Furniture and fitted-interior workshops that make panels in small, changing batches lose most of their time in carrying each panel between a router, a drilling machine and an edge bander. They need a CNC machining centre for wood panels that routes, drills and bands a panel in one clamping. One operator loads long panels by hand from the front, which must stay open along its whole length. Nothing may stand above the panel to hold it, and a stop must not let it go. Cutters go right through the panel and must not harm what carries it. The hall is dusty and unheated.

The workshops own HSK-F63 tool holders and drill to the 32 mm system. The hall gives 400 V three-phase, air at 6 bar and a 254 mm overhead extraction hose. Fence, control cabinet and pumps are supplied apart.

The maker is a machine builder with fabrication, machining, sheet-metal and paint shops, and has foundries, moulders, gear makers, electronics houses and motion suppliers within reach.

| Target | Value |
|---|---|
| Machines a year | 40 |
| Panel routed and drilled | 5,600 x 1,400 mm |
| Thickness cut through | up to 40 mm |
| Clear height for tall work | 240 mm |
| Load on the table | 3,000 N |
| Routing power, continuous | at least 10 kW |
| Tools ready for use | at least 10, each up to 10 kg |
| Vertical drills | at least 10 |
| Lengthwise traverse | at least 70 m/min |
| Holes, edges and depths | within 0.3 mm |
| Edge tape, 1 mm on 19 mm panels | every edge, straight or shaped |
| Electrical load | up to 30 kW |
| Floor, with the operator's guarded ground | 10 x 6.5 m |
| Mass | up to 9,000 kg |
| Person walking in from the front | stop to ISO 13855 |

# The design

## What the panel and the open front ask

Heights are from the floor, depths from the face of the table's skirt.

- **Cutting:** 15 N m on a 20 mm cutter gives 15 / 0.010 = 1,500 N sideways.
- **Carrying:** I allow 900 kg for the carriage with all its units, and 2,250 kg for everything that moves lengthwise. Both are estimates.
- **Stopping:** 2,250 kg at 1.33 m/s must stand within 0.5 s, so X needs 2,250 x 1.33 / 0.5 = 6.0 kN.

## Where the machine may stand

| Choice | Taken | Rejected, and why |
|---|---|---|
| Layout | cantilever beam on a column behind the table | moving table: a 5.6 m panel sweeps 11.2 m, over the 10 m limit; portal: its front leg runs where panels are loaded |
| X drive | rack and pinion | 63 mm screw, 7 m between bearings: whirls near 160 rpm, but 70 m/min on a 40 mm lead needs 1,750 |
| Table | narrow consoles with 100 mm vacuum pods | flat slab: a through cut enters it |
| Tool store | disc that travels with the column | store at the bed's end: up to 6.5 m, or 4.9 s, each way |

## Beam, column and bed

The beam is 381 x 406.4 x 12.7 mm tube. With the carriage fully forward, its middle overhangs the column by 1,713 mm. Bending there is 8,830 x 1,713³ / (3 x 210,000 x 4.75e8) = 0.15 mm. A 305 mm square tube of the same wall would give 0.35 mm, more than the whole tolerance.

The X rails lie 800 mm apart. The forward carriage alone presses 8.83 x 2,578 / 800 = 28 kN on the front rail and lifts the rear one with 20 kN. Four size 45 blocks in front and two behind take 7 and 10 kN each on average, against a 94 kN rating. The four size 35 Y blocks see about 6 kN each from tilting, if the carriage's weight acts 0.4 m from its rails, and 2 kN from the weight itself; they are rated at 49.5 kN.

The bed has two 254 x 508 mm girders and stands on 15 feet: 8,000 / 15 = 533 kg each on average, on feet for 3,000 kg.

## Holding without clamps

Eleven consoles slide by hand on round shafts and lock by spring-applied pads. Even if only five carry the panel, each takes 600 N. Counting only a console's top and floor, it bends 0.11 mm over its 1,346 mm span.

At 0.6 bar of vacuum, a pod's two chambers grip with 2 x 42.5 x 140 x 0.06 = 714 N. With friction of 0.3, fifteen pods resist 3.2 kN sideways, twice the cutter's push through their middle. At the drawn panel's left end that push turns it with 1,500 x 1.6 = 2.4 kN m, against 15 x 214 x 0.63 = 2.0 kN m of friction: the cap on cutting force must fall towards the ends. Lengthwise the pads of five consoles hold less: 10 x 480 N x 0.5 for rubber on steel = 2.4 kN, still more than that push. The cutter's tip stops at 915 mm, 65 mm above the consoles. It can still cut 35 mm into a pod, and the saw's blade can reach 768 mm: the controller needs a depth limit for each tool and a check of cuts against pods. Bistable valves keep the vacuum through a stop.

## Force on each axis

| Axis | Needs | Has |
|---|---|---|
| X | 6.0 kN | 6.5 kN peak: 30 N m, 10:1, 81 mm pinion, less losses |
| Y | 900 x 1.0 / 0.5 = 1.8 kN | 3.4 kN peak |
| Router and drill Z | 120 kg without balance air, plus 5 m/s²: 1.8 kN | 3.6 kN rated; screw rated 47 kN |
| C ring, turns angle heads | 15 N m spindle reaction plus about 8 from the saw | 80 N m |
| Banding lift | about 60 kg: 590 N | 990 N, with rod brake |
| Banding swivel | about 0.3 kg m² x 6.3 rad/s² = 2 N m | 100 N m |
| Tool disc | twelve tools of 10 kg at 0.32 m during a change, to 180°/s in 0.5 s: 77 N m | 100 N m |
| Extraction hood | about 22 kg: 220 N | 990 N |

## Three units on one carriage

The welded carriage carries three vertical slides side by side. The router is a bought 12 kW water-cooled spindle. Twelve drills stand in a T at 32 mm pitch. One 1.5 kW motor turns them all through gears at 2,850 x 54/32 = 4,800 rpm, and an air cylinder lowers each drill alone.

The banding unit swivels about its pressure roller, so the tape can follow a shaped edge. Its 23 mm tape stands 2 mm over each face; the head to trim it isn't in the model yet. Its glue roller has an 8 mm stainless neck to keep the melt's heat from the motor.

A sleeve slides 590 mm down a fixed trunk to shut in the cutter. A flap closes the trunk while the router rests, which leaves most of the air to the drill hood.

## Making forty a year

| Pieces | Material | Process |
|---|---|---|
| Bed, column, beam, carriage | S235 | sawn tube, laser-cut plate; welded, stress relieved, then seats milled 3 mm |
| Hoods, trunk, skirts, trays, pinion guards | DC01 | laser, brake; some welded |
| Consoles | 6063-T6 | extruded with vacuum chambers and screw ports |
| Console noses | A356 | sand cast, 440 a year |
| Pods | PA6-GF30 | injection moulded, about 600 a year |
| Slides, cradle, drill block | 6061-T6 | sawn or laser-cut, milled |
| Rack pinions, drill gears | 16MnCr5 | turned, hobbed, case hardened |
| C gears | 42CrMo4 | turned, hobbed |
| Tool disc; forks | 6061-T6; acetal | laser; forks' lips milled |

Milling after stress relief means that welding distortion doesn't reach the rails. Skirt, trough and chip tray come in four 1,700 mm lengths, because 6.8 m in one piece wouldn't fit the brake. Rails, racks, screws, servos, gearboxes, bearings, cylinders, valves and chains are bought.

## Leads, assembly and service

One wide chain behind the bed and one over the beam feed the head; three narrow chains serve the slides. The terminal box's cables enter through a fixed wall, so its cover comes off without them.

The order is bed, X rails and rack, consoles, column and beam, carriage with its slides, extraction, tool changer. Each slide runs onto its rails from below with its unit complete; on the router and drill slides the ball screw follows through the bracket. The rack gearboxes have play in their holes for setting backlash. Each comes down into its pinion's guard, which is screwed under saddle or deck beforehand. A pump greases the X blocks; the others have nipples.

## Check against the brief

| Target | Verdict |
|---|---|
| 40 a year | met: only the pods with their seals and gaskets, the consoles and the noses need a mould, die or pattern |
| 5,600 x 1,400 mm | met: the router reaches 6,212 x 1,585 mm from side and rear stops, the drills 6,087 mm and the whole depth |
| 40 mm thickness | met: 55 mm flutes reach 53 mm above the pods with the tip 2 mm through |
| 240 mm clear | met: 272 mm between pods and carriage |
| 3,000 N table | met: 600 N a console |
| 10 kW routing | met: 12 kW |
| 10 tools of 10 kg | met in number: 12, one in the spindle; in weight to be tested: the arm is strong enough, but fork grip and the sag of arm and canopy with 10 kg in every place are open |
| 10 drills | met: 12 |
| 70 m/min | met: 80 |
| 0.3 mm | missed as drawn: with the carriage forward, the beam's bend of 0.15 and its twist of 8,830 x 610 x 1,713 / (80,000 x 7.1e8) x 895 = 0.15 at the router make 0.3 mm, the whole tolerance, before column and rack play, and 5 K lengthen 5.6 m of rack by 0.3 mm. The controller must correct Z for sag and X for heat; the rest is to be tested |
| Every edge banded | missed: with the unit lowered, the roller's axis works only from 560 to 1,680 mm deep, so the front edge of deep panels and the front ends of their sides go without; the head to trim the tape is missing too |
| 30 kW | met: while routing, spindle 15 and axes 9 kW take 27 kW at 88 % efficiency; heater and 24 V supply add 0.8 kW |
| 10 x 6.5 m | met: 9.0 x 5.8 m |
| 9,000 kg | met by estimate: 8,000 kg |
| Dusty, unheated hall | not shown: the blocks have wipers, but the open racks need brushes and the spindle's water antifreeze |
| ISO 13855 | met if the axes stop in 0.55 s: 1,600 x 0.55 + 1,200 = 2,080 mm; the mats give 2,175. X's spare 8 % rests on a guessed weight, to be summed from the drawings; above 2,440 kg X needs a stronger drive. Cutter and drills may turn for up to 3 s, shut in by their hoods, but the router's must be kept down meanwhile: raised, it bares 106 mm of chuck and cutter. Stopping times to be tested |

Of these weak spots I accept only that the racks lie open; the others stay open until what each names is changed, measured, tested or asked:

- The banding unit sits 510 mm behind the router, which costs it the front of the table. To band every edge of a 1,400 mm panel, the lowered roller must reach 350 mm farther forward; that takes a longer, stiffer beam, mats 350 mm deeper (5.8 + 0.35 = 6.15 m of floor) and, if beam and full tool disc bring the moving weight above 6,500 x 0.5 / 1.33 = 2,440 kg, a stronger X drive, all to be worked out. At the back, the interlock keeps the unit raised only from 1,680 mm on, because an edge at the rear stops needs the roller at 1,645 + 31 = 1,676 mm; an interlock at 1,530 mm would miss it by 146 mm. At 1,680 mm the roller is 760 mm from the tool disc's centre, and unit and tools sweep 190 + 396 = 586 mm.
- Console centres can't come closer than 170 mm, and small parts on few pods need lighter cuts. So that none is thrown, the controller caps depth and feed before the cut, by values still to be measured for each cutter and material, to keep the cutter's push to 714 x 0.3 / 2 = 107 N for each pod used, less towards a panel's ends. Spindle torque can't warn of it: on a 6 mm cutter that push is 107 x 0.003 = 0.3 N m.
- Racks lie open, so the machine depends on its mats and fence. An open pinion would draw a finger in where it meets its rack, so a folded guard of 1.9 mm sheet closes in each pinion and leaves 2 mm round the rack.
- Twelve tools of 10 kg and about 50 kg of disc, actuator and canopy hang 0.85 m out from the beam. That puts 170 x 9.81 x 0.85 = 1,420 N m on the arm's 152 cm³, or 9 N/mm², and 1,420 / 0.3 / 2 = 2.4 kN on each upper screw of its foot. Both are strong enough; how far arm and canopy sag is still to be tested.
- The welded bed needs a planer mill of its own length, 7,980 mm; whether the maker has one is still to be asked.

The model that follows has neither the longer banding reach nor the trimming head yet. No machine may be released until both are in, the controller has the limits and corrections named above and the caps on depth and feed are measured, and the banding reach must be settled before the first beam is cut.

design.py (build123d, millimetres) builds the pieces and their assembly, and ends with product, the parts list, where each made piece names the folder of its shop programs. Its other words: bodies: what moves as one, the first standing still; joins: how the copies of a body hold; joints: a tree, each at 0 in the pose drawn; stops: copies that meet at the end of a range; couples: gears, screws, belts and cables; cables: drawn only; order: each copy with the way it comes from, and how far; show: about six seconds of the product at work; stands: false if it is held, hung or bolted down; mounted: what a wall, door or bench holds; slings: cloth or cord fast to two bodies; carries: the load of its use; yearly: how many are made in a year; spec: the ratings, loads, sizes and flows of such a product; drives: what moves each axis; tools: tool points with their payload. Part 1 of 7:

FILE: design.py
"""Moving-cantilever CNC machining centre for wood panels, with a console table.

x runs along the bed from the middle of the skirt, y to the rear from the skirt's face, z up from the floor.
The file has four parts: sizes, pieces, layout (places, screws and joints, in the order of assembly) and product.
"""
import math
from collections import namedtuple
from contextlib import contextmanager

from build123d import *


def grid(a, b):
    """The four corners of a rectangle about the origin."""
    return [(i * a / 2, j * b / 2) for i in (-1, 1) for j in (-1, 1)]


def row(count, pitch):
    """Evenly spaced places about zero."""
    return [(i - (count - 1) / 2) * pitch for i in range(count)]


def polar(radius, angle):
    return radius * math.cos(math.radians(angle)), radius * math.sin(math.radians(angle))


def ring(diameter, count, start=0):
    return [polar(diameter / 2, start + 360 * i / count) for i in range(count)]


# Stock sheet and plate
SHEET, SHEET_3, PLATE_5, PLATE_6 = 1.9, 3.04, 4.76, 6.35
PLATE_10, PLATE_13, PLATE_16, PLATE_19, PLATE_25 = 9.53, 12.7, 15.88, 19.05, 25.4
BEND_R = 3  # inside radius on the brake
SEAT_CUT, SEAT_PLAY = 3, 1  # seats of rails, racks and blocks: stock that comes off after welding and stress relief; room opposite the datum wall
HOLD_DOWN_D, SADDLE_HOLD_DOWNS = 7, (900, 400)  # holes by which a plate is held while its seats are milled
LEAD_IN = 1  # chamfer on pilots, seats and shaft ends

# Metric screws: pitch, clearance hole, counterbore, cap head, key
Thread = namedtuple("Thread", "pitch clear bore head key")
METRIC = {3: Thread(0.5, 3.4, 6.5, 5.5, 2.5), 4: Thread(0.7, 4.5, 8, 7, 3), 5: Thread(0.8, 5.5, 10, 8.5, 4), 6: Thread(1, 6.6, 11, 10, 5),
          8: Thread(1.25, 9, 15, 13, 6), 10: Thread(1.5, 11, 18, 16, 8), 12: Thread(1.75, 13.5, 20, 18, 10)}
BUTTON_HEAD = {4: (7.6, 2.5), 5: (9.5, 3), 6: (10.5, 4), 8: (14, 5)}  # ISO 7380: head, key
PRESS_NUT, PRESS_NUT_SHANK, PRESS_NUT_HOLE = (8, 3.2), (6.04, 1.8), 6
DOWEL_D, REAM_STOCK = 8, 0.2  # dowels to ISO 2338, m6 in H7
DRILL_POINT, CARBIDE_POINT = 0.3, 0.19  # length of a 118 and of a 140 degree point, in diameters
PRESSURE_ANGLE = 20

# Grease nipple to DIN 71412 A
GREASE_NIPPLE_D = 6  # thread, major diameter
GREASE_NIPPLE_DEEP = 5.5  # length of the thread
GREASE_NIPPLE_AF = 7  # hexagon, across flats
GREASE_NIPPLE_BODY = 3  # height of the hexagon
GREASE_NIPPLE_ANGLE = 0  # the head's lean from the thread's axis
GREASE_NIPPLE_Z = 3  # height at which the head's axis leaves the thread's
GREASE_NIPPLE_OUT = 0  # along the head's axis to its foot
GREASE_NIPPLE_HEAD = 6.5  # diameter of the head's bead, which the coupler grips
NIPPLE_THREAD = (GREASE_NIPPLE_D, METRIC[GREASE_NIPPLE_D].pitch, GREASE_NIPPLE_DEEP)

# Profile rails to ISO 12090: the rail, then its ball block
Guide = namedtuple("Guide", "width height pitch screw sink top gap block_w block_l along across thread deep")
GUIDE_45 = Guide(45, 38, 105, 12, 17, 70, 9.5, 86, 171, 80, 60, 10, 17)
GUIDE_35 = Guide(34, 29, 80, 8, 12, 55, 7.5, 70, 112, 50, 50, 8, 12)
GUIDE_25 = Guide(23, 22, 60, 6, 9, 40, 5.5, 48, 84, 35, 35, 6, 8)
RAIL_PLAY = 0.05

UP, DOWN, LEFT, RIGHT, FRONT, REAR = (0, 0, 1), (0, 0, -1), (-1, 0, 0), (1, 0, 0), (0, -1, 0), (0, 1, 0)
STANDING = (Align.CENTER, Align.CENTER, Align.MIN)
HANGING = (Align.CENTER, Align.CENTER, Align.MAX)
CORNER = (Align.MIN, Align.MIN)

S235, DC01, C45, CASE_STEEL = "mild steel S235", "steel DC01", "steel C45", "case-hardening steel 16MnCr5"
AL6061, AL6063, ACETAL = "aluminium 6061-T6", "aluminium 6063-T6", "acetal (POM)"
WHITE, GREY, DARK, BLACK = "#e3e6ea paint", "#8b8d8c paint", "#3b3e41 paint", "#141516 paint"

# Bed. Tube sections are (width, height, wall); long members are two lengths, butt welded
TABLE_L = 6800
SKIRT_Z0, SKIRT_Z1, SKIRT_FLANGE, SKIRT_HEM = 60, 470, 60, 25
BAY_COUNT = 4  # skirt, trough and chip tray come in lengths that fit the brake
BAY_L = TABLE_L / BAY_COUNT
BAY_SCREW_PITCH, SKIRT_SCREW_Y = 750, 30
SKIRT_SCREWS = ((315, 406), (356, 406))
SILL = (101.6, 355.6, 6.35)
SILL_Y = 5 + SILL[0] / 2
BED_Z = SKIRT_Z1 - SHEET - SILL[1]
GIRDER, GIRDER_Y = (254, 508, 12.7), (1950, 2750)
GIRDER_TOP = BED_Z + GIRDER[1]
X_RAIL_HOLES = 76
GIRDER_L = X_RAIL_HOLES * GUIDE_45.pitch / 2
GIRDER_MID = 540  # the middle of what the saddle sweeps
CROSS_TUBE, CROSS_COUNT, CROSS_PITCH = (203.2, 406.4, 9.53), 8, 1100
CROSS_L = GIRDER_Y[1] - GIRDER_Y[0] - GIRDER[0]
CROSS_VENT_D = 10  # in the underside; lets the air out while the bed is welded and stress relieved
X_PAD, X_RACK_PAD = (76.2, 28.575), (22.225, 28.575)
BED_PADS, BEAM_PADS = 4, 2  # a row of pads comes in lengths that the gantry mill covers in one program
X_RAIL_Z = GIRDER_TOP + X_PAD[1] - SEAT_CUT
X_MODULE, X_RACK_TEETH, X_RACK_BAR, X_RACK_SCREWS = 3, 720, 29, 28
X_RACK_L = X_RACK_TEETH * math.pi * X_MODULE
X_DRIVE_X, X_PITCH_Y, RACK_SCREW_BACK = -150, 2046, 15
X_RANGE = (-2810, 3690)
X_RACK_MID = X_DRIVE_X + 47 * math.pi * X_MODULE  # a whole number of teeth from the pinion
FOOT_PLATE, FOOT_OUT, FOOT_COUNT, SILL_FOOT_PITCH, GIRDER_FOOT_PITCH = (101.6, 25.4, 200), 50, 5, 1400, 1850
FOOT_D, FOOT_H, FOOT_THREAD, FOOT_TOP, FOOT_NUT = 120, 30, (20, 2.5, 110), 140, (30, 18)

CONSOLE_Z, CONSOLE_W, CONSOLE_H = 850, 115, 95
SHAFT_D, SHAFT_Z, SHAFT_BASE, SHAFT_WEB = 25, 33, (55, 6), 8  # supported round shaft, size 25
BUSH_L, BUSH_W, BUSH_Z0, BUSH_TOP, BUSH_HOLES = 170, 60, 22, 60, (140, 40)
SHAFT_L, SHAFT_HOLES, SHAFT_HOLE_Y = 6400, 20, 20
TABLE_PAD, TABLE_BEAM = (63.5, 15.875), (177.8, 114.3, 9.53)
SHAFT_SEAT_Z = CONSOLE_Z - CONSOLE_H - PLATE_16 - BUSH_TOP
TABLE_BEAM_TOP = SHAFT_SEAT_Z - TABLE_PAD[1] + SEAT_CUT
TABLE_BEAM_Z0 = TABLE_BEAM_TOP - TABLE_BEAM[1]
TABLE_BEAM_Y, SHAFT_OFFSET, CLAMP_OFFSET = (134, 1480), -32, 42
RUB_STRIP, RUB_STRIP_Z = (6.35, 19.05), 584
RIB_COUNT, RIB_PITCH, RIB_Z0, RIB_WINDOW = 8, 850, 140, (1600, 345, 220)
RIB_Y = (SILL_Y + SILL[0] / 2, GIRDER_Y[0] - GIRDER[0] / 2)
TRAY_Y, TRAY_Z, TRAY_TOP, TRAY_SCREW_Y = (250, 520, 1100, 1370), 330, 545, (600, 1020)
TROUGH_Y = (8, 100)
GUARD_Y, GUARD_Z, GUARD_RETURN, GUARD_SCREW_PITCH = (-105, sum(TABLE_BEAM_Y) + 105), (20, 815), 60, 100
CAP_INSET = 4  # tube caps are smaller than their tube, to leave a seat for the weld

X_BUFFER, X_BUFFER_THREAD, X_BUFFER_Z, X_STRIKER = (125, 125), (12, 1.75, 35), 765, (127, 127, 25.4)  # two an end take the gantry's 2 kJ
BUFFER_POST, BUFFER_POST_Z = (203.2, 410, 38.1), 420
BUFFER_SCREWS = [(y, 165) for y in row(4, 50)] + [(y, 30) for y in row(2, 150)]
SADDLE_X, SADDLE_Y = (-500, 700), (1870, 2880)
X_TRAY_COUNT, X_TRAY_L, X_TRAY_MID, X_TRAY_Y, X_TRAY_Z = 2, 2000, 2452, 3060, 250
TRAY_BEARER, TRAY_BEARER_L, X_BEARER_PITCH = (50.8, 50.8, 6.35), 320, 1900
SIDE_RAIL_X, SIDE_RAIL_Y, SIDE_POST, SIDE_POST_OFFSET = (-3060, 416, 2597, 2954), (160, 1600), (63.5, 38.1), 48
STOP_BUTTON_Z, START_BUTTON_Z, STOP_CABLE_Z = 876, 813, 740
CONSOLE_Z0 = CONSOLE_Z - CONSOLE_H
STOP_BOX, STOP_BOX_X, STOP_BOX_TOP = (57.15, 139.7, 7.94), -3268, 935  # its lamp stays under the lowered hood's sleeve

# Consoles
CONSOLE_X, LOADED_CONSOLES = (-2310, -1737, -1362, -967, -484, 663, 1155, 1437, 1621, 1903, 2090), 5
CONSOLE_Y, PORT_CAP_T = (40, 1630), PLATE_10
CONSOLE_WALL, CONSOLE_FLOOR, CONSOLE_WEB = 8, 12, 6
CONSOLE_GROOVE, CONSOLE_GROOVE_Z = (3, 8), (38, 68)
PORT_X, PORT_Z, PORT_D, PORT_LAND = 42, 30, 6.8, 9  # screw ports of the extrusion
CIRCUIT_X, VALVE_THREAD = 20, (10, 1, 8)
FITTING_THREAD, FITTING_AT, ELBOW = (10, 1, 9), (15, 26), (15, 12, 22)
DISTRIBUTOR, DISTRIBUTOR_AT, DISTRIBUTOR_FEEDS = (160, 66, 52), (150, 511), row(5, 30)
SHOE_Y, SHOE_SCREWS = (-66, 70), ((-PORT_X, 10), (PORT_X, 10))  # the screws end in the lands, outside the vacuum chambers
CLAMP_D, CLAMP_L, CLAMP_THREAD, CLAMP_ROD, CLAMP_PAD, CLAMP_STROKE = 42, 56, (20, 1.5, 15), 16, (36, 10), 4
CLAMP_REACH = CONSOLE_Z0 - PLATE_16 - TABLE_BEAM_TOP
STOP_BODY, STOP_LUG, STOP_PIN_D, STOP_STROKE = (40, 40, 150), (104, 8, 70), 20, 120
MIDDLE_STOP_Y, SIDE_STOP_Y, STOP_DROP = 1180, 1085, 10  # on the right-hand sides of consoles and side stop rails
DATUM_PINS = ["side stop 1"] + [f"middle stop {n + 1}" for n in range(LOADED_CONSOLES)]
NOSE_Z0, NOSE_W, NOSE_WALL, NOSE_DRAFT, NOSE_R = 477, 120, 8, 1.5, 6
NOSE_SIDE = ((0, 0), (3, 118), (90, 140), (226, 140), (295, 58), (370, 50), (372, 0))  # (height, depth)
NOSE_ROOM = ((8, 0), (12, 111), (92, 130), (220, 130), (291, 50), (361, 43), (364, 0))
NOSE_PANEL, NOSE_PANEL_H, NOSE_PANEL_DEPTH = (92, 120), 157, 137
SCOOP, SCOOP_R = ((318, 76), (278, 135)), 42
GRIP_W, GRIP_ARC, GRIP_GAP, GRIP_GAP_W = 20, ((366, 48), (315, 121), (224, 136)), ((325, 74), (266, 116)), 26
NOSE_SCREWS, NOSE_GRIP, NOSE_SINK = [(x, CONSOLE_Z0 + PORT_Z - NOSE_Z0) for x in row(2, 2 * PORT_X)], 38, 42
NOSE_BOSS = (58, 20, 9)
BUTTON_X, BUTTON_H, TOGGLE_H = 27, 190, 137
BUTTON_THREAD, TOGGLE_THREAD = (22, 1.5, 12), (12, 1, 10)
GLAND_THREAD, GLAND_BORE = (16, 1.5, 8), 10
COUPLER_CONSOLES = (2, 3, 6, 8, 9, 11)
PORT_Y = [sum(CONSOLE_Y) / 2 + y for y in row(11, 130)]  # closer than a pod's chambers are long, so that a pod works anywhere
POD, POD_R, POD_WALL, POD_DRAFT, POD_Y = (115, 160, 100), 18, 3.5, 0.5, (230, 620, 1000)
POD_FLANGE, POD_WAIST, POD_WEB = 4, 6, 2
POD_RIB, POD_RIBS, POD_HOLE, POD_PIP = (80, 2.5, 3.5), row(6, 22), 14, 6
POD_SEAL_T, POD_SEAL_W, POD_GASKET_T, POD_GASKET_W = 5, 8, 2, 10
POD_H = POD[2] - POD_RIB[2] - POD_GASKET_T
PANEL_X = (SIDE_RAIL_X[0] + (CONSOLE_W + STOP_BODY[1] + STOP_PIN_D) / 2, -280)  # the panel lies against the first side stop and the middle row of stops
PANEL_Y, PANEL_T = (120, MIDDLE_STOP_Y - STOP_PIN_D / 2), 19
DOWEL_MOVE, DOWEL_DRILLS, DOWEL_DEPTH = (-150, -800, -411), (3, 7, 9, 11), 13
MAT, MAT_COUNT, MAT_MID, MAT_Y, MAT_EDGING = (1492, 2500, 14), 6, 600, -95, 25  # 0.55 s to stop asks for 2080 before the beam (ISO 13855)
MAT_PITCH = 1500
PEDAL, PEDAL_TOP_W, PEDAL_WALL = (150, 215, 140), 105, 4
PEDALS = ((-3215, -140, 0), (-370, -175, 65), (495, -140, 0), (2610, -175, -35))  # x, y, turn

# Servo motors: flange 130, spigot 110, bolt circle 145, shaft 24; planetary gearbox 10:1, size 120
SERVO_FLANGE, SERVO_FLANGE_T, SERVO_SPIGOT, SERVO_PCD, SERVO_SHAFT = 130, 12, (110, 4), 145, (24, 50)
X_SERVO_L, SERVO_L, SERVO_SOCKET = 350, 235, (26, 25)
GEARBOX_D, GEARBOX_L, GEARBOX_FLANGE, GEARBOX_PCD, GEARBOX_NOSE = 115, 130, (190, 15), 166, (90, 45)
GEARBOX_SHAFT, GEARBOX_REACH, GEARBOX_CORE, GEARBOX_SPLIT = 32, 100, 50, 60
PINION_HUB, PINION_L, PINION_FACE, BACKLASH = 50, 52, 36, 0.1
X_PINION_TEETH, Y_PINION_TEETH = 27, 32
PINION_KEY, PINION_KEYSEAT, PINION_KEYWAY = (10, 8, 40), 5, 3.3  # parallel key to DIN 6885 for a 32 shaft
SLIT, PINCH_R, HUB_PINCH_Z = 1.5, 17.5, 102  # clamping hubs
END_WASHER = (44, 13.5, 6)
PINION_GUARD, PINION_GUARD_GAP, PINION_GUARD_SCREWS = (96, 144), 2, (120, 60)  # width inside and over the flanges; room round rack and washer

# Saddle, column and beam
SADDLE_Z = X_RAIL_Z + GUIDE_45.top - SEAT_CUT
SADDLE_TOP = SADDLE_Z + PLATE_25
X_BLOCK_X = ((-400, 90, 420, 600), (-400, 600))  # the front rail bears the cantilever and has four blocks
X_BLOCKS = [(x, y) for xs, y in zip(X_BLOCK_X, GIRDER_Y) for x in xs]
X_DRIVE_Y = X_PITCH_Y + X_MODULE * X_PINION_TEETH / 2
BEAM, BEAM_X0, BEAM_Y, BEAM_Z0 = (381, 406.4, 12.7), 265, (-340, 2880), 1280
SPARE_HOLES, SPARE_HOLES_AT = ((4, 80), (2, 40)), (1180, 1560)
BEAM_X, BEAM_Z, BEAM_TOP = BEAM_X0 + BEAM[0] / 2, BEAM_Z0 + BEAM[1] / 2, BEAM_Z0 + BEAM[1]
COLUMN_X, COLUMN_Y, NECK_X, SHOULDER_Z, HAUNCH_Z = (-40, 530), (1885, 2865), (295, 615), 1190, (790, 930)
WALL_INSET = 12  # side walls stand in from the edges of the column's cheeks
COLUMN_SPAN = COLUMN_Y[1] - COLUMN_Y[0] - 2 * PLATE_19
MANHOLE, SADDLE_GUSSET = (420, 200), (452, 200, 20)
Y_PAD, Y_RAIL_Z, Y_RAIL_HOLES, Y_RAIL_MID = (57.15, 22.225), (1335, 1631), 38, 1185
Y_RAIL_X = BEAM_X0 - Y_PAD[1] + SEAT_CUT
Y_RANGE = (-1720, 325)
Y_MODULE, Y_RACK_TEETH, Y_RACK_BAR, Y_RACK_SCREWS, Y_RACK_PAD = 2, 480, 24, 16, (19.05, 28.575)
Y_RACK_L = Y_RACK_TEETH * math.pi * Y_MODULE
Y_PITCH_X, Y_DRIVE_Y, Y_RACK_BACK = 321, 1980, 13
Y_RACK_MID = Y_DRIVE_Y - 128 * math.pi * Y_MODULE  # a whole number of teeth from the pinion
Y_RACK_Z = BEAM_TOP + Y_RACK_PAD[1] - SEAT_CUT
Y_DRIVE_X = Y_PITCH_X + Y_MODULE * Y_PINION_TEETH / 2
END_COVER_X, END_COVER_Z, END_COVER_R, END_COVER_SCREWS = (228, 655), (1278, 1682), 18, (300, 320)
Y_STOP, Y_STOP_Z, Y_STRIKER_Y, Y_BUFFER_GAP = (57.15, 63.5, 76.2), 1555, 1700, 5
Y_STOP_SCREWS = [(10, z) for z in row(2, 52)]  # nearer the face that is struck
BUFFER_L, BUFFER_STROKE, BUFFER_ROD, BUFFER_HEAD = 120, 30, 10, (25, 8)
BUFFER_THREAD, BUFFER_NUT = (33, 1.5, Y_STOP[1] - BUFFER_HEAD[1]), (41, 8)

# Carriage: a welded box on the beam's left face
BACK_X = Y_RAIL_X - GUIDE_35.top + SEAT_CUT
BACK_IN_X = BACK_X - PLATE_19
Z_RAIL_X = -30
FACE_X = Z_RAIL_X - SEAT_CUT
FACE_IN_X = FACE_X + PLATE_19
BOX_W = BACK_IN_X - FACE_IN_X
CARRIAGE_Y, CARRIAGE_Z = (1355, 2430), (1225, 2372)
CARRIAGE_L, CARRIAGE_H = CARRIAGE_Y[1] - CARRIAGE_Y[0], CARRIAGE_Z[1] - CARRIAGE_Z[0]
DRILL_Y, ROUTER_Y, BAND_Y = 1480, 1770, 2280
SCREW_X = 80
FACE_SLOT_W, FACE_SLOT_TOP = 96, 1962
SHELF_Z, SHELF_BORE, SPOT_FACE, BOSS_HOLE = 1975, 90, (166, 2), 41
SHELF_TOP = SHELF_Z + PLATE_19
SHELF_Y = (CARRIAGE_Y[0] + WALL_INSET + PLATE_13, CARRIAGE_Y[1] - WALL_INSET - PLATE_13)
CARRIAGE_RIB_Y, CARRIAGE_RIB_H, RIB_SLOT = (1680, 2090), 600, (440, 90)
CARRIAGE_HOLD_DOWNS = [(y, z) for y in (1625, 2020) for z in (1450, 1900)]
BACK_WINDOW, BACK_WINDOW_AT = (420, 170), (2120, 2190)  # cable way
DECK_X, DECK_Y, GUSSET_Y, GUSSET = 452, (1390, 2110), (1860, 2088), (245, 200, 20)
DECK_TOP = Y_RACK_Z - 3 + GEARBOX_REACH
FRONT_COVER_X, FRONT_COVER_Z, COVER_TAB_X, COVER_TABS, RAIL_NOTCH = (-34, 226), (1222, 2433), -120, ((1270, 1315), (2388, 2433)), (14, 44)
COVER_SCREW_Z, STOP_NOTCH = (1260, 1800, 2340), (22, 84)
TERMINAL_X, TERMINAL_Y, TERMINAL_Z, TERMINAL_LIP = 435, (1402, 1840), (1817, 2350), 25
TERMINAL_SCREWS, ENTRY, ENTRY_AT = (380, 440), (70, 170), (330, 2230)
BOARD, BOARD_HOLES, BOARD_AT, STANDOFF = (150, 100, 1.6), (138, 88), (1540, 2190), (7, 15, (4, 0.7, 6))
ISLAND, ISLAND_LUG, ISLAND_AT = (100, 90, 60), 12, (1540, 1950)
TERMINAL_STRIP, TERMINAL_STRIP_AT = (60, 330, 48), (1740, 2140)
SENSOR_THREAD, SENSOR_L, SENSOR_LEAD_AT = (18, 1, 30), 30, (150, 2000)

# Vertical slides
Z_RAIL_HOLES, Z_RAIL_MID, Z_RAIL_GAUGE, Z_BLOCK_Z = 19, 1800, 180, (1900, 2300)
Z_RAIL_LINES = [y + side - CARRIAGE_Y[0] for y in (DRILL_Y, ROUTER_Y, BAND_Y) for side in row(2, Z_RAIL_GAUGE)]
SLIDE, SLIDE_TOP = (241.3, 660, 24), 2345
SLIDE_BACK_X = Z_RAIL_X - GUIDE_25.top
SLIDE_X = SLIDE_BACK_X - SLIDE[2]
Z_STROKE, DRILL_STROKE, BAND_STROKE, HOOD_STROKE = 535, 440, 620, 590
BRACKET_Z, BRACKET_T, BRACKET_W, BRACKET_END, BRACKET_EAR = 1897, 49, 84, 45, (125, 60)
BRACKET_STEP_Y, BRACKET_STEP = 90, 15  # the ear lies lower, so that the slide meets its buffer before the balance cylinder bottoms
BAND_BRACKET, BRACKET_SCREWS = (76.2, 50.8), (50, 24)
BALL_SCREW_D, BALL_SCREW_LEAD, BALL_SCREW_L, JOURNAL, DRIVE_END = 32, 10, 690, (25, 48), (20, 30)
BALL_NUT, BALL_NUT_FLANGE, BALL_NUT_PCD = (50, 78), (80, 62, 12), 65  # flanged nut to DIN 69051 with six plain holes
BALL_NUT_HOLES = [polar(BALL_NUT_PCD / 2, end + angle) for end in (0, 180) for angle in row(3, 45)]
THRUST, THRUST_RACE, THRUST_PCD = (25, 75, 28), 42, 58
LOCK_NUT, COUPLING = (40, 18), (55, 64)
LANTERN_D, LANTERN_H, LANTERN_BORE, LANTERN_FLOOR, LANTERN_SEAT, LANTERN_PILOT, LANTERN_THROAT = 164, 148, 100, 14, 20, 5, 46
LANTERN_PILOT_D, LANTERN_RECESS, KEY_WAY_IN = SHELF_BORE - 0.1, SERVO_SPIGOT[1] + 1, 16
LANTERN_TURN = -20  # the key for the coupling passes beside the balance cylinder
COUPLING_Z, COUPLING_PINCH_Z = LANTERN_FLOOR + JOURNAL[1] + 4, (12, 52)
CYLINDER_E, CYLINDER_L, CYLINDER_CAP, CYLINDER_HOLES, CYLINDER_ROD, ROD_THREAD = 64, 106, 34, 46.5, 20, (16, 1.5, 32)  # ISO 15552, bore 50; the stroke adds to the length
CYLINDER_BOSS, ROD_SHOULDER, ROD_NUT, ROD_LOCK_L = (40, 28), 37, (24, 8), 70  # ISO 15552: B, l2 and WH
CYLINDER_PORT = (CYLINDER_E / 2 + 16, 0, CYLINDER_CAP / 2)
CYLINDER_TOP_PORT, BAND_TOP_PORT = ((CYLINDER_PORT[0], 0, CYLINDER_L + stroke - CYLINDER_PORT[2]) for stroke in (HOOD_STROKE, BAND_STROKE))
CYLINDER_SOCKET = (CYLINDER_PORT[0], 0, 250)
ROD_OUT = SHELF_TOP - BRACKET_Z - BRACKET_T
Z_BUFFER, Z_BUFFER_THREAD, Z_BUFFER_X = (25, 26), (6, 1, 12), 20
Z_STOP, Z_STOP_SCREWS, Z_STOP_GAP = (38.1, 140, 38.1), 116, 3

# Router spindle and C axis
SPINDLE_X, SPINDLE_NOSE_Z = -440, 1600
CRADLE_Z, CRADLE_T, CRADLE_END, CHEEK = 1720, 36, 118, (330, 510, 40)  # the cheeks reach up to the slide's upper blocks
CRADLE_TOP = CRADLE_Z + CRADLE_T
CHEEK_SCREWS, CHEEK_BACK_SCREWS, EDGE_SCREWS = (60, 170, 280), (45, 250, 480), row(4, 46)
SPINDLE_BODY, SPINDLE_FLANGE, SPINDLE_PCD, SPINDLE_NECK, SPINDLE_PISTON = (150, 380), (184, 20), 168, 85, (100, 90)
SPINDLE_SOCKET_R = (SPINDLE_BODY[0] + SPINDLE_PISTON[0]) / 4
HSK_FLANGE, HSK_TAPER = (63, 26), (38, 35.5, 25)  # HSK-F63 to DIN 69893-6
HSK_GROOVE, HSK_VEE, HSK_GROOVE_Z = (55, 3.75), (6.75, 60), 18  # its gripper groove: root diameter and width; width at the rim and angle; middle, from the face
COLLET_NUT, HOLDER_L, CUTTER_D, CUTTER_L, CUTTER_OUT = (58, 28), 76, 20, 110, 74
CUT_X, CUT_Y = PANEL_X[1] + CUTTER_D - SPINDLE_X, PANEL_Y[1] + CUTTER_D / 2 - ROUTER_Y  # the cutter at the panel's corner
C_BEARING, C_BEARING_RACE, C_BEARING_PCD = (90, 210, 25), 148, (112, 187)
C_MODULE, C_RING_TEETH, C_PINION_TEETH, C_FACE, C_HUB, C_COLLAR, C_SOCKET = 2, 90, 45, 20, (134, 9), (150, 30), (12, 15, 130)
C_PINION_HUB, C_RECESS, SET_SCREW = (40, 34), (152, 1), (4, 5)
C_SEAT, C_SPIGOT, C_BORE = 3, (89.99, 4), 86  # the pilots that centre bearing and gear on the spindle
C_CENTRES = C_MODULE * (C_RING_TEETH + C_PINION_TEETH) / 2
C_SOCKETS = ring(C_SOCKET[2], 3, 30)
SMALL_SERVO, SMALL_FLANGE, SMALL_HOLES, SMALL_NOSE, SMALL_SHAFT, SMALL_KEY = (70, 230), (80, 12), 66, (50, 48), 16, (5, 2.3)
C_GEAR_Z = CRADLE_Z + C_SEAT - C_BEARING[2] - C_HUB[1] - C_FACE

# Drill block: twelve spindles in a T, driven by one gear train
DRILL_PITCH, DRILL_X, DRILL_CROSS, DRILL_ROW = 32, -575, 5, 7
DRILLS = [(0, y) for y in row(DRILL_CROSS, DRILL_PITCH)] + [(DRILL_PITCH * (i + 1), 0) for i in range(DRILL_ROW)]
DRILL_MODULE, DRILL_TEETH, IDLER_TEETH, DRIVER_TEETH, DRILL_BACKLASH = 1, 32, 64, 54, 0.06
IDLER_X = DRILL_PITCH * DRILL_ROW + DRILL_MODULE * (DRILL_TEETH + IDLER_TEETH) / 2
DRIVER_X = IDLER_X + DRILL_MODULE * (IDLER_TEETH + DRIVER_TEETH) / 2
CASE_Z, CASE_T, CASE_W, CASE_END, CASE_POCKET, GEAR_ROOM = 1697, 43, 190.5, 32, 28, (44, 76)
CASE_TOP, CASE_L = CASE_Z + CASE_T, SLIDE_X - DRILL_X + CASE_END
LID_T, LID_SHORT, CASE_SCREW_X = 18, 2, (45, 130, 215, 300)
CASE_CHEEK_Y = row(2, CASE_W - PLATE_19)
CASE_DOWEL_X, CASE_DOWELS, JACKING_X = (68, 258), (80, 30), 170  # one line of dowels in each cheek: their lengths above and below
CASE_NIPPLE_Y, LID_NIPPLE_AT = 48, (246, 22)
DRILL_GUSSET = ((0, 1600), (170, 1600), (170, 1740), (30, 2330), (0, 2330))  # (out from the slide, height)
GUSSET_BACK_SCREWS, GUSSET_CASE_SCREWS, GUSSET_CHEEK_SCREW = (1720, 1810, 2000, 2120, 2220), (40, 150), (155, 1630)
LID_SCREWS = [(x, y) for x in (60, 200, 420) for y in (-62, 62)]
GUIDE_PLATE_Z, GUIDE_PLATE_T, GUIDE_PLATE_L = 1490, 100, 375
GEAR_BEARING, GEAR_RACE, GEAR_RELIEF, GEAR_COLLAR, GEAR_FACE = (17, 26, 5), 19.9, 22, 19.5, 20  # bearing 6803
GEAR_BALLS = (24, 2.5)  # over the row of balls, and one ball
LID_RELIEF, SPINDLE_WAY, MOTOR_SEAT, JOURNAL_LEAD, SQUARE_PLAY = 7, 16, (48, 3.5), 0.5, 0.1
DRIVER_HUB, SHAFT_RELIEF = (44, 42), (34, 6)  # the hub stops on the motor shaft's shoulder; the shaft's end dips into the case's floor
NEEDLE, NEEDLE_IN = (18, 24, 16), 3
GEAR_JOURNAL, NEEDLE_SEAT = 17.01, 23.97  # press fits
GEAR_SEAT, END_FLOAT = 26.01, 0.3  # the bearings' outer rings slide in, and have room under the lid
DRILL_SPINDLE_Z, DRILL_SPINDLE_L, DRILL_SQUARE, DRILL_SQUARE_L, DRILL_LIFT = 1478, 345, 9, 127, 60  # lowered, the square still fills its gear
CUP_BEARING, CUP_RACE, SPINDLE_TIP = (8, 22, 7), 12.5, (7.99, 6.8)  # bearing 608
CUP_D, CUP_SKIRT, CUP_H, CUP_RELIEF, TOMMY_HOLE = 28, 4, 25, (16, 4), (4, 6)  # from the underside of the bearing
CIRCLIP, CIRCLIP_GROOVE, CIRCLIP_GAP = (18.5, 1), (23, 1.1), 5  # DIN 472, 22 x 1
BIT_SHANK, BIT_FLAT, BIT_D, BIT_L = (10, 20), 4, 8, 70  # dowel drill, shank 10 with flat
PISTON_BLOCK_W, PISTON_BLOCK_T, PISTON_POST, POST_PILOT = 54, 24, (15.875, 103), (12, 3)
PISTON_THREAD, PISTON, PISTON_ROD, PISTON_STUB, PISTON_NUT = (22, 1.5, 22), (29, 99), (10, 28, 88), (10, 1.25, 22), (17, 5)  # ISO 6432, bore 25
PISTON_BLOCK_Z = CASE_TOP + LID_T + PISTON_POST[1]
POST_TIP = (POST_PILOT[0] - 0.03, POST_PILOT[1] - 0.5)
PISTON_HEAD, PISTON_BLOCK_SCREWS = (25, 8), [(18, -48), (18, 48), (208, -18), (208, 18)]
DRILL_MOTOR, MOTOR_FLANGE, MOTOR_SPIGOT, MOTOR_PCD, MOTOR_SHAFT, MOTOR_KEY = (160, 305), (140, 16), (95, 3), 115, (24, 50), (8, 3.3)  # IEC 60072, 90 B14
DRIVER_BORE = MOTOR_SHAFT[0] - 0.02  # the gear is warmed and shrunk on the motor's j6 shaft
MOTOR_FINS, MOTOR_COWL, MOTOR_BOX = (28, 4, 11), 60, (50, 90, 90)
HOOD_X, HOOD_Y, HOOD_Z, HOOD_STEP, HOOD_CHAMFER, HOOD_TAB = (-772, -232), 1300, (1465, 1790), (-612, 1643), 30, 70
HOOD_REAR_Y = DRILL_Y + CASE_W / 2
HOOD_SCREW_Z, HOOD_REAR_SCREW_X, HOOD_REAR_SCREW_Z = (1615, 1675), -555, (1545, 1615)
HOOD_RAMP, HOOD_FLANGE, HOOD_EDGE_SCREWS = (70, 45), 32, [(-20, z) for z in (1540, 1645, 1750)]
CURTAIN_Z, CURTAIN_RAIL, CURTAIN_STRIP, CURTAIN_SCREW_X = 1382, (6, 20), (2, 40), (-700, -490, -270)
HOOD_END_Z = HOOD_Z[0] + CURTAIN_RAIL[1] + 1
BRANCH_AT, BRANCH_D, BRANCH_SPIGOT_L = (-692, 1440), 139.7, 60
VALVE_COVER_X, VALVE_COVER_Z, VALVE_COVER_ROOF, VALVE_ISLAND_AT = (-590, -465), (1702, 2042), 150, (-508, 1945)
VALVE_COVER_SCREW_X = (-545, -485)

# Banding unit
BAND_X, BAND_PLATE_Z, BAND_PLATE_L = -290, 1960, 340
BAND_CHEEK, BAND_CHEEK_BACK_SCREWS = (CHEEK[0], 340, CHEEK[2]), CHEEK_BACK_SCREWS[:2]
ACTUATOR, ACTUATOR_OUTPUT, ACTUATOR_PCD, ACTUATOR_BORE = (150, 90), (110, 8), (130, 90), 40
ACTUATOR_SOCKET, HUB_L = (95, 0, -30), 54
ACTUATOR_DROP = ACTUATOR[1] + ACTUATOR_OUTPUT[1] + HUB_L
BAND_DISC_D, COIL, COIL_ROOM, COIL_ARBOR = 360, (290, 23), 48, (110, 7.94)
TAPE_SLOT, TAPE_SLOT_AT, LEAD_SLOT, LEAD_SLOT_AT, YOKE_SLOT = (40, 12), (155, 45), (44, 12), (-157, 40), 50
ROLLER_Z, ROLLER_L, DECK_Z = 1566, 62, 1630
BAND_POST_D, BAND_POSTS = 25.4, ring(330, 4)[1:]  # the coil slides in where the fourth post would be
YOKE_Z = BAND_PLATE_Z - ACTUATOR[1] - ACTUATOR_OUTPUT[1] - PLATE_13
COIL_PLATE_Z = YOKE_Z - COIL_ROOM - PLATE_10
PRESSURE_ROLLER_D, FEED_ROLLER_D, ROLLER_STUD, TAPE_T = 60, 30, (10, 1.5, 12), 1
TAPE_Z = CONSOLE_Z + POD[2] + PANEL_T / 2 + BAND_STROKE  # the tape's middle meets the panel's at the cylinder's end
NIP, TAPE_GUIDE, TAPE_GUIDE_X, TAPE_GUIDE_SLOT, TAPE_GUIDE_SCREWS = 0.4, (28, 44, 72), 177, (2.5, 24), (20, 24)
BAND_MOVE = PANEL_Y[1] + TAPE_T + PRESSURE_ROLLER_D / 2 - BAND_Y  # the pressure roller at the panel's rear edge
TAPE_Y = -(PRESSURE_ROLLER_D + TAPE_T) / 2
GLUE_X, KNIFE_X, FEED_X, BAND_ANGLE = 52, 92, 132, 40
GEAR_MOTOR, GEAR_MOTOR_SHAFT, GEAR_MOTOR_FLAT, GEAR_MOTOR_HOLES = (42, 110), (10, 32), 4, 31
GLUE_TREAD, GLUE_NECK, GLUE_HUB, GLUE_SOCKET, MOTOR_SPACER = 60, (8, 20), (18, 30), 28, (19, 36)
MOTOR_SPACER_D, GLUE_SET_SCREW_Z = 44.45, 1657
POT_X, POT_Y, POT_H, PAN_H, POT_SILL = (-71, 56), (-106, -6), 63.5, 30, 5  # from the glue roller's axis and the pot's top
POT_FOOT = ((-22, 18.5), (-22, -16), (30, -60), (POT_X[1], -60), (POT_X[1], POT_Y[1]), (22, POT_Y[1]), (22, 18.5))
GLUE_PAN, GLUE_PAN_AT, GLUE_WELL, GLUE_WELL_W, POT_R, GLUE_GAP = (96, 80, 25), (-18, -60), ((0, -15), (16, -28)), 20, 10, 0.2
POT_SCREWS, POT_WASHER, FILLER_D, FILLER_AT = ((-62, -13), (43, -52), (43, -92)), (6.6, 22, 6), 36, (-40, -72)
HEATER_THREAD, HEATER_AT, HEATER_WAY, KNIFE_LEAD_AT = (12, 1.75, 36), (43, -22), 22, (86, 85)
KNIFE_CYLINDER, KNIFE_CYLINDER_HOLES, KNIFE_ROD, KNIFE_STROKE, KNIFE = (80, 56, 42), (50, 30), 12, 8, (24, 46, 3.04)
KNIFE_BEVEL, ANVIL, KNIFE_SPACER = 25, (19.05, 19.05, 72), (80, 50.8, 28.575)

# Extraction
TRUNK_X, TRUNK_W, TRUNK_Z = (-815, -582), 280, (1612, 2670)
TRUNK_MID = sum(TRUNK_X) / 2
SLEEVE_Z, SLEEVE_PLAY, SLEEVE_FILLER = (1610, 2232), 3, (28.575, 25.4)
SLEEVE_X = (TRUNK_X[0] - SLEEVE_PLAY - SLEEVE_FILLER[0] - SHEET, TRUNK_X[1] + SLEEVE_PLAY + SHEET)
SLEEVE_W = TRUNK_W + 2 * (SLEEVE_PLAY + SHEET)
EAR_X, EAR_H, EAR_CORNER, BRUSH_Z, BRUSH_SCREW_X = (-640, -240), 230, 40, 1556, (-540, -400, -270)
SLEEVE_MOUTH, WIPER_H = (SLEEVE_W - 30, 110), 25
ROOF_X, ROOF_W, ROOF_LIP, ROOF_HOLE, APRON_Z = (SLEEVE_X[1] + SLEEVE_PLAY, -246), 266, 26, 154, 1480
ROOF_POST, ROOF_POSTS = (10, 60, (6, 1, 10)), [(x, y) for x in (-100, 150) for y in row(2, 170)]
ROOF_Z = CRADLE_Z - ROOF_POST[1]
ARM_OUTLINE = ((-850, 2240), (-570, 2240), (-570, 2030), (FACE_X, 2030), (FACE_X, 2345), (-290, 2345), (-405, 2240), (-600, 2450), (-600, 2515), (-820, 2515), (-850, 2415))
ARM_FLANGE, ARM_SCREW_OUT, ARM_SCREW_Z = 33, 23, (2060, 2190, 2315)
STAY_LINE, STAY_Z, STAY_H, STAY_SCREWS = ((-565, 0), (-520, 0), (FACE_X, 160), (FACE_X, 200)), 2135, 200, [(184, z) for z in row(3, 80)]
MANIFOLD_X, MANIFOLD_Y, MANIFOLD_TOP, MANIFOLD_KNEE, MANIFOLD_NOSE = (-832, -564), (1358, 1918), 2826, 1625, 2722
COLLAR_D, COLLAR_L, COLLAR_BAND, COLLAR_BAND_Z = 254, 235, 10, (0, 163)
FLAP_Z, FLAP_ACTUATOR, FLAP_FLANGE, FLAP_SCREW_PITCH, FLAP_PORT = 2590, (54, 44), (90, 36, 4), 72, (42, 0, 28)
FLAP_BAR, FLAP_SOCKET, FLAP_PLAY, FLAP_HUB_D, FLAP_BEARING, FLAP_FIXING_PITCH = 12.7, (12.85, 14), 6, 24, (36, 18), 75
HOOD_CYLINDER_OUT, HOOD_LUG, SLEEVE_GUSSET, ROD_HOLE = 48, (210, 88), (65, 250, 10), 30
HOOD_ROD_X, HOOD_ROD_D, HOOD_BUSH, HOOD_BUSH_FLANGE, HOOD_BUSH_PCD = 68, 25, (40, 112), (62, 8), 51
HOOD_ROD_L = ROD_OUT + HOOD_BUSH[1] + HOOD_STROKE
HOOD_CYLINDER_Z = SLEEVE_Z[1] - 8 + ROD_OUT
HOSE_WALL, HOSE_RIB, HOSE_CUFF, BAND_CLIP = 1.2, 9, 40, (1, 16)
BRANCH_RIB_PITCH, MAIN_RIB_PITCH = 22, 36
MAIN_HOSE_RISE, MAIN_HOSE_R, MAIN_HOSE_DROP, MAIN_HOSE_END, MAIN_HOSE_TURNS = 235, 205, 35, 200, (243, 333)

# Tool changer
DISC_AT, DISC_PCD, DISC_PLACES, DISC_TURN = (-600, 2370), 640, 12, 288
DISC_D, DISC_WINDOWS = 690, (6, 290, 110)
DISC_NOTCH, PIN_SLOT, PIN_SLOT_FLARE = 64, 12.2, (8, 24, 4)
CANOPY_TOP, CANOPY_R, CANOPY_NOTCH, FLARE, FACET_ANGLES = 1545, 345, (-40, -120), ((0, -88), (85, -162)), (30, 60, 120, 150, 180, 210, 240)
CANOPY_Z = CANOPY_TOP - PLATE_10
DISC_TOP = CANOPY_Z - ACTUATOR_DROP
FORK_W, FORK_ROOT, FORK_TIP, FORK_MOUTH, FORK_SLIT, FORK_SCREWS = 74, -92, 20, 53.5, (44, 30), ((-76, -22), (-76, 22))
FORK_T, FORK_LIP = 6, HSK_GROOVE[1] - 0.25  # the lip fits the root of the HSK-F63 gripper groove
FORK_WASHER = (6.4, 12, 1.6)
CHANGER_ARM, CHANGER_ARM_Y, CHANGER_ARM_IN = (152.4, 76.2, 12.7), 2833, 84  # the arm stands on edge, clear of the carriage at the end of its buffer's stroke; the jib lies flat
CHANGER_ARM_TOP = CANOPY_Z + CHANGER_ARM[2]
ARM_FOOT, ARM_FOOT_Y, ARM_FOOT_Z, ARM_FOOT_SCREWS, ARM_GUSSET = (114.3, 350), 2820, 1483, (64, 300), (420, 45, 15)
ANGLE_HEAD_DROP, ANGLE_HEAD_NECK, ANGLE_HEAD_BODY, ANGLE_HEAD_CHUCK, SAW_BLADE = 190, 45, 85, (36, 150), (190, 3)
ANGLE_HEAD_PLACE, SAW_PLACE = 10, 9
TORQUE_PIN_IN, TORQUE_PIN_CONE = 12, 2.5

# Energy chains; radius is that of the centre line. Each is drawn as its thin outer skin
Chain = namedtuple("Chain", "width height pitch")
WIDE_CHAIN, SLIM_CHAIN = Chain(180, 90, 110), Chain(80, 52, 56)
CHAIN_SKIN, CHAIN_SEAM, CHAIN_TONGUE = 1.5, (5, 2.5), 50
CHAIN_ARM = (101.6, 19.05)
Y_CHAIN_X, Y_CHAIN_BEND_Y, Y_CHAIN_ENDS = 560, 500, (830, 1710)
Y_TRAY, Y_TRAY_Y = (196, 45), (-335, 2565)
Y_CHAIN_Z = (BEAM_TOP + SHEET + WIDE_CHAIN.height / 2, CARRIAGE_Z[1] + CHAIN_ARM[1] + WIDE_CHAIN.height / 2)
X_CHAIN_R, X_CHAIN_BEND_X, X_CHAIN_ENDS, X_TRAY = 280, 2080, (540, 100), (220, 100)
X_CHAIN_Z = X_TRAY_Z + SHEET + WIDE_CHAIN.height / 2 + X_CHAIN_R
X_DRIVER, X_DRIVER_SCREWS = (120, 90), 70
Z_CHAIN_R, Z_CHAIN_MOUTH, Z_CHAIN_END = 146, 2400, 2300
DRILL_CHAIN, ROUTER_CHAIN, BAND_CHAIN = (1480, 2620), (1822, 2668), (BAND_Y, 2712)  # y, height of the bend's centre
Z_CHAIN_X = FACE_X - CHAIN_SKIN + SLIM_CHAIN.height / 2 - Z_CHAIN_R
CHAIN_BRACKET_Z = (2150, 2200)
X_CHAIN_RUNS, Y_CHAIN_RUNS, Y_CHAIN_R = [X_CHAIN_BEND_X - x for x in X_CHAIN_ENDS], [y - Y_CHAIN_BEND_Y for y in Y_CHAIN_ENDS], (Y_CHAIN_Z[1] - Y_CHAIN_Z[0]) / 2
DRILL_CHAIN_RUNS, ROUTER_CHAIN_RUNS, BAND_CHAIN_RUNS = ([bend - Z_CHAIN_MOUTH, bend - Z_CHAIN_END] for _, bend in (DRILL_CHAIN, ROUTER_CHAIN, BAND_CHAIN))
COLUMN_CURTAIN = (-30, 560, 1160, 370)  # from x, to x, height of the rail, drop
LUBRICATOR, LUBRICATOR_AT = (150, 80, 170), (-230, 2600)
JUNCTION, JUNCTION_AT, JUNCTION_PAD = (400, 150, 300), (-200, 350), (460, 101.6, 12.7)
SOLENOID, SOLENOID_INLET, SOLENOID_COIL, SOLENOID_THREAD, SOLENOID_PITCH = (44, 70), (20, 95), (36, 66, 40), (26, 1.5, 26), 110
STOP_ISLAND_X, PRESSURE_SWITCH, PRESSURE_THREAD, PRESSURE_PITCH = 95, (30, 60), (12, 1.5, 10), 80
EARTH_LUG, EARTH_LUG_AT, LUBE_HOLE_AT = (12, 1.5, 28), ((-330, 2680), 300), (-330, 2480)
FILTER_BODY, FILTER_BOWL, FILTER_KNOB, FILTER_PORT, FILTER_Z = 60, (44, 115), (40, 75), (26, 48), 455  # G1/2 port

# Cables and hoses
SPINDLE_CABLE, SERVO_CABLE, MOTOR_CABLE, CONTROL_CABLE, LEAD = (18, "black rubber"), (12, "black rubber"), (10, "black rubber"), (15, "dark grey plastic"), (6, "black rubber")
AIR_MAIN, WATER_HOSE, HOSE, TUBE, VACUUM_MAIN = (14, "black rubber"), (10, "black rubber"), (8, "black plastic"), (4, "black plastic"), (20, "black rubber")
CORES, SWITCH_LEAD, EARTH = (3, "black plastic"), (4, "dark grey plastic"), (8, "#7f9c2a plastic")
ENTRY_SLOTS = [(x, z) for z in row(8, 20) for x in row(3, 20)]
AIR_SLOTS = (0, 1, 2, 3, 4, 5, 13, 15, 16, 17, 18)  # places in the cable entry that hold hoses
BLUE_LINE, TEAL_LINE = (10, "#1e7fd6 plastic"), (8, "#15566e plastic")
LANE, SLIM_LANE, TROUGH_LANE = 20, 16, 9  # pitch of cables that lie side by side
BOARD_PLUGS, BOARD_PLUG_H = {"supply": (58, 30), "bus": (-58, 30), "head valves": (-34, -40), "drill valves": (34, -40)}, 10.5
FLOOR_RUN_Y = 800
HOSE_COUPLING, HOSE_COUPLING_AT, HOSE_COUPLING_TURN = (24, 120), (965, -548), 147


# ---------------------------------------------------------------- features that many pieces share

def tube_section(width, height, wall):
    with BuildSketch() as section:
        RectangleRounded(width, height, 2 * wall)
        RectangleRounded(width - 2 * wall, height - 2 * wall, wall, mode=Mode.SUBTRACT)
    return section.sketch


def outline(points):
    """A polygon through the points, with its normal up whichever way they run."""
    points = list(points)
    area = sum(a[0] * b[1] - a[1] * b[0] for a, b in zip(points, points[1:] + points[:1]))
    with BuildSketch() as shape:
        Polygon(*(points if area > 0 else points[::-1]), align=None)
    return shape.sketch


def folded_section(points, thickness=SHEET, radius=BEND_R):
    """The section of a folded sheet. The points follow one face; the metal lies to their left."""
    near = [Vector(*p) for p in points]
    runs = [(b - a).normalized() for a, b in zip(near, near[1:])]
    left = [Vector(-r.Y, r.X) for r in runs]
    mitres = [left[0], *((a + b) / (1 + a.dot(b)) for a, b in zip(left, left[1:])), left[-1]]
    far = [p + m * thickness for p, m in zip(near, mitres)]
    with BuildSketch() as section:
        Polygon(*[(p.X, p.Y) for p in near + far[::-1]], align=None)
        for i in range(1, len(near) - 1):
            inner, outer = (far[i], near[i]) if runs[i - 1].cross(runs[i]).Z > 0 else (near[i], far[i])
            fillet(section.vertices().sort_by_distance(inner)[0], radius)
            fillet(section.vertices().sort_by_distance(outer)[0], radius + thickness)
    return section.sketch


def gear_section(module, teeth, backlash):
    """An involute spur gear with a tooth on +x."""
    pitch = module * teeth / 2
    base, tip, root = pitch * math.cos(math.radians(PRESSURE_ANGLE)), pitch + module, pitch - 1.25 * module

    def half_tooth(r):
        roll, at_pitch = math.acos(min(base / r, 1)), math.radians(PRESSURE_ANGLE)
        return math.degrees((math.pi * module / 2 - backlash) / (2 * pitch) + math.tan(at_pitch) - at_pitch - math.tan(roll) + roll)

    foot = max(base, root)
    flank = (foot, (foot + tip) / 2, tip)
    step = 360 / teeth
    with BuildLine() as tooth:
        for side in (-1, 1):
            ThreePointArc(*[polar(r, side * half_tooth(r)) for r in flank])
            if root < base:
                Line(polar(root, side * half_tooth(foot)), polar(foot, side * half_tooth(foot)))
        ThreePointArc(*[polar(tip, side * half_tooth(tip)) for side in (-1, 0, 1)])
        ThreePointArc(polar(root, half_tooth(foot)), polar(root, step / 2), polar(root, step - half_tooth(foot)))
    return Face(Wire([edge.rotate(Axis.Z, k * step) for k in range(teeth) for edge in tooth.edges()]))

def rack_section(module, teeth, bar):
    """A rack along x with its pitch line on y = 0 and half a gap at each end."""
    pitch, lean = math.pi * module, module * math.tan(math.radians(PRESSURE_ANGLE))
    with BuildSketch() as rack:
        with Locations((0, module)):
            Rectangle(teeth * pitch, bar, align=(Align.CENTER, Align.MAX))
        with GridLocations(pitch, 1, teeth + 1, 1):
            Polygon((1.25 * lean - pitch / 4, -1.25 * module), (pitch / 4 - 1.25 * lean, -1.25 * module),
                    (pitch / 4 + lean, module), (-pitch / 4 - lean, module), align=None, mode=Mode.SUBTRACT)
    return rack.sketch


def rail_section(guide, play=0):
    w, waist, h = guide.width / 2 + play, 0.36 * guide.width + play, guide.height
    side = [(w, 0), (w, 0.45 * h), (waist, 0.58 * h), (waist, 0.68 * h), (w, 0.8 * h), (w, h + play)]
    return outline(side + [(-y, z) for y, z in side[::-1]])


def ball_block(guide):
    """A ball block with its wiper caps, over a rail that lies on z = 0 along x."""
    with Locations((0, 0, guide.gap)):
        Box(0.75 * guide.block_l, guide.block_w, guide.top - guide.gap, align=STANDING)
        Box(guide.block_l, guide.block_w - 2, guide.top - guide.gap - 2, align=STANDING)
    extrude(Plane.YZ * rail_section(guide, RAIL_PLAY), amount=guide.block_l, both=True, mode=Mode.SUBTRACT)


def rail_pad(length, bar, guide):
    """A flat bar with a rail's seat cut into it; what is left of its top is the datum shoulder."""
    Box(length, *bar, align=STANDING)
    with Locations((0, guide.width / 2, bar[1])):
        Box(length, bar[0], SEAT_CUT, align=(Align.CENTER, Align.MAX, Align.MAX), mode=Mode.SUBTRACT)


def seat_grooves(places, length, width):
    """Seats for rails or blocks, each along x of a place on a plate's face; the wall on -y is the datum."""
    with Locations(places), Locations((0, -width / 2)):
        Box(length, width + SEAT_PLAY, 2 * SEAT_CUT, align=(Align.MIN, Align.MIN, Align.CENTER), mode=Mode.SUBTRACT)


def hexagon(flats, height, z=0):
    with BuildSketch(Plane.XY.offset(z)) as section:
        RegularPolygon(flats / 2, 6, major_radius=False)
    extrude(section.sketch, amount=height)


def lead_in(d, size=LEAD_IN):
    """Chamfers the mouth of a bore that runs along +z."""
    Cone(d / 2 + size, d / 2, size, align=STANDING, mode=Mode.SUBTRACT)


def screw_holes(piece):
    """Cuts the piece's hole series: each screw pattern stands once, in the layout, and gives every piece that it joins its holes."""
    cutters = []
    for hole in HOLES.get(piece, []):
        mouth = Plane(hole.at, z_dir=hole.along)
        steps = [(0, 0), (hole.d / 2, 0), (hole.d / 2, hole.depth)]
        if hole.sink:
            steps[1:2] = [(hole.bore / 2, 0), (hole.bore / 2, hole.sink), (hole.d / 2, hole.sink)]
        if hole.drilled:
            core = core_drill(hole)
            steps += [(core / 2, hole.depth), (core / 2, hole.drilled), (0, hole.drilled + (CARBIDE_POINT if hole.reamed else DRILL_POINT) * core)]
        else:
            steps.append((0, hole.depth))
        section = Face(Wire.make_polygon([(r, 0, z) for r, z in steps]))
        cutters.append(mouth * Solid.revolve(section, 360, Axis.Z))
    if cutters:
        add(cutters, mode=Mode.SUBTRACT)


def core_drill(hole):
    """The drill that goes before the tap or the reamer."""
    return round(hole.d - hole.pitch + 0.01, 1) if hole.pitch else hole.d - REAM_STOCK * hole.reamed


# ---------------------------------------------------------------- screws

def make_cap_screw(d, length):
    with BuildPart() as screw:
        Cylinder(METRIC[d].head / 2, d, align=STANDING)
        Cylinder(d / 2, length, align=HANGING)
        with BuildSketch(Plane.XY.offset(d)):
            RegularPolygon(METRIC[d].key / 2, 6, major_radius=False)
        extrude(amount=-0.55 * d, mode=Mode.SUBTRACT)
    return screw.part


def make_button_screw(d, length):
    head, key = BUTTON_HEAD[d]
    with BuildPart() as screw:
        Cone(head / 2, 0.7 * key, 0.55 * d, align=STANDING)
        Cylinder(d / 2, length, align=HANGING)
        with BuildSketch(Plane.XY.offset(0.55 * d)):
            RegularPolygon(key / 2, 6, major_radius=False)
        extrude(amount=-0.33 * d, mode=Mode.SUBTRACT)
    return screw.part


def make_dowel(length):
    with BuildPart() as dowel:
        Cylinder(DOWEL_D / 2 + 0.005, length, align=STANDING)
        chamfer(dowel.edges().filter_by(GeomType.CIRCLE), 0.1 * DOWEL_D)
    return dowel.part


def make_grease_nipple():
    lean = math.radians(GREASE_NIPPLE_ANGLE)
    along = (math.sin(lean), 0, math.cos(lean))
    with BuildPart() as nipple:
        Cylinder(GREASE_NIPPLE_D / 2, GREASE_NIPPLE_DEEP, align=(Align.CENTER, Align.CENTER, Align.MAX))
        chamfer(nipple.edges().group_by(Axis.Z)[0], 0.6)
        with BuildSketch():
            RegularPolygon(GREASE_NIPPLE_AF / 2, 6, major_radius=False, rotation=30)  # a flat faces +x
        extrude(amount=GREASE_NIPPLE_BODY)
        with BuildSketch(Plane(origin=(0, 0, GREASE_NIPPLE_Z), x_dir=(along[2], 0, -along[0]), z_dir=(0, -1, 0))):  # half the head
            f = GREASE_NIPPLE_OUT
            Polygon((0, 0), (3, 0), (3, f), (2.45, f + 1.4), (2.45, f + 2.8), (GREASE_NIPPLE_HEAD / 2, f + 3.8), (GREASE_NIPPLE_HEAD / 2, f + 4.9), (1.6, f + 7.5), (0, f + 7.5), align=None)
        revolve(axis=Axis((0, 0, GREASE_NIPPLE_Z), along))
        with Locations(Plane(origin=(0, 0, GREASE_NIPPLE_Z), x_dir=(along[2], 0, -along[0]), z_dir=along).offset(GREASE_NIPPLE_OUT + 7.5)):
            Cylinder(1, 1, mode=Mode.SUBTRACT)
            with Locations((0, 0, -0.9)):
                Sphere(0.9)  # the ball that closes it
        with Locations((0, 0, -GREASE_NIPPLE_DEEP)):
            Cylinder(1.25, GREASE_NIPPLE_DEEP + GREASE_NIPPLE_Z, align=(Align.CENTER, Align.CENTER, Align.MIN), mode=Mode.SUBTRACT)
    return nipple.part


# ---------------------------------------------------------------- bed

def make_girder():
    with BuildPart() as girder:
        extrude(Plane.YZ * tube_section(*GIRDER), amount=GIRDER_L / 2, both=True)
    return girder.part


def make_cross_tube():
    with BuildPart() as tube:
        extrude(Plane.YZ * tube_section(*CROSS_TUBE), amount=CROSS_L / 2, both=True)
        screw_holes("Cross tube")
    return tube.part


def make_sill():
    with BuildPart() as sill:
        extrude(Plane.YZ * tube_section(*SILL), amount=TABLE_L / 4, both=True)
        screw_holes("Sill")
    return sill.part


def make_table_beam():
    with BuildPart() as beam:
        extrude(Plane.YZ * tube_section(*TABLE_BEAM), amount=TABLE_L / 4, both=True)
        screw_holes("Table beam")
    return beam.part


def make_table_beam_cap():
    with BuildPart() as cap:
        with BuildSketch():
            RectangleRounded(TABLE_BEAM[0] - 2 * CAP_INSET, TABLE_BEAM[1] - 2 * CAP_INSET, 2 * TABLE_BEAM[2] - CAP_INSET)
        extrude(amount=PLATE_10)
        screw_holes("Table beam cap")
    return cap.part


def make_table_rib():
    """Stands across the table between sill and girder, dished for the chip tray. Its origin is the lower front corner."""
    corners = [(RIB_Y[0], RIB_Z0), (RIB_Y[1], RIB_Z0), (RIB_Y[1], TABLE_BEAM_Z0), (TRAY_Y[3] + 30, TABLE_BEAM_Z0), (TRAY_Y[2] + 10, TRAY_Z),
               (TRAY_Y[1] - 10, TRAY_Z), (TRAY_Y[0] - 30, TABLE_BEAM_Z0), (RIB_Y[0], TABLE_BEAM_Z0)]
    with BuildPart() as rib:
        with BuildSketch():
            with Locations((-RIB_Y[0], -RIB_Z0)):
                Polygon(*corners, align=None)
                with Locations(RIB_WINDOW[:2]):
                    Circle(RIB_WINDOW[2] / 2, mode=Mode.SUBTRACT)
        extrude(amount=PLATE_19)
        screw_holes("Table rib")
    return rib.part


def make_x_rail_pad():
    with BuildPart() as pad:
        rail_pad(2 * GIRDER_L / BED_PADS, X_PAD, GUIDE_45)
        screw_holes("X rail pad")
    return pad.part
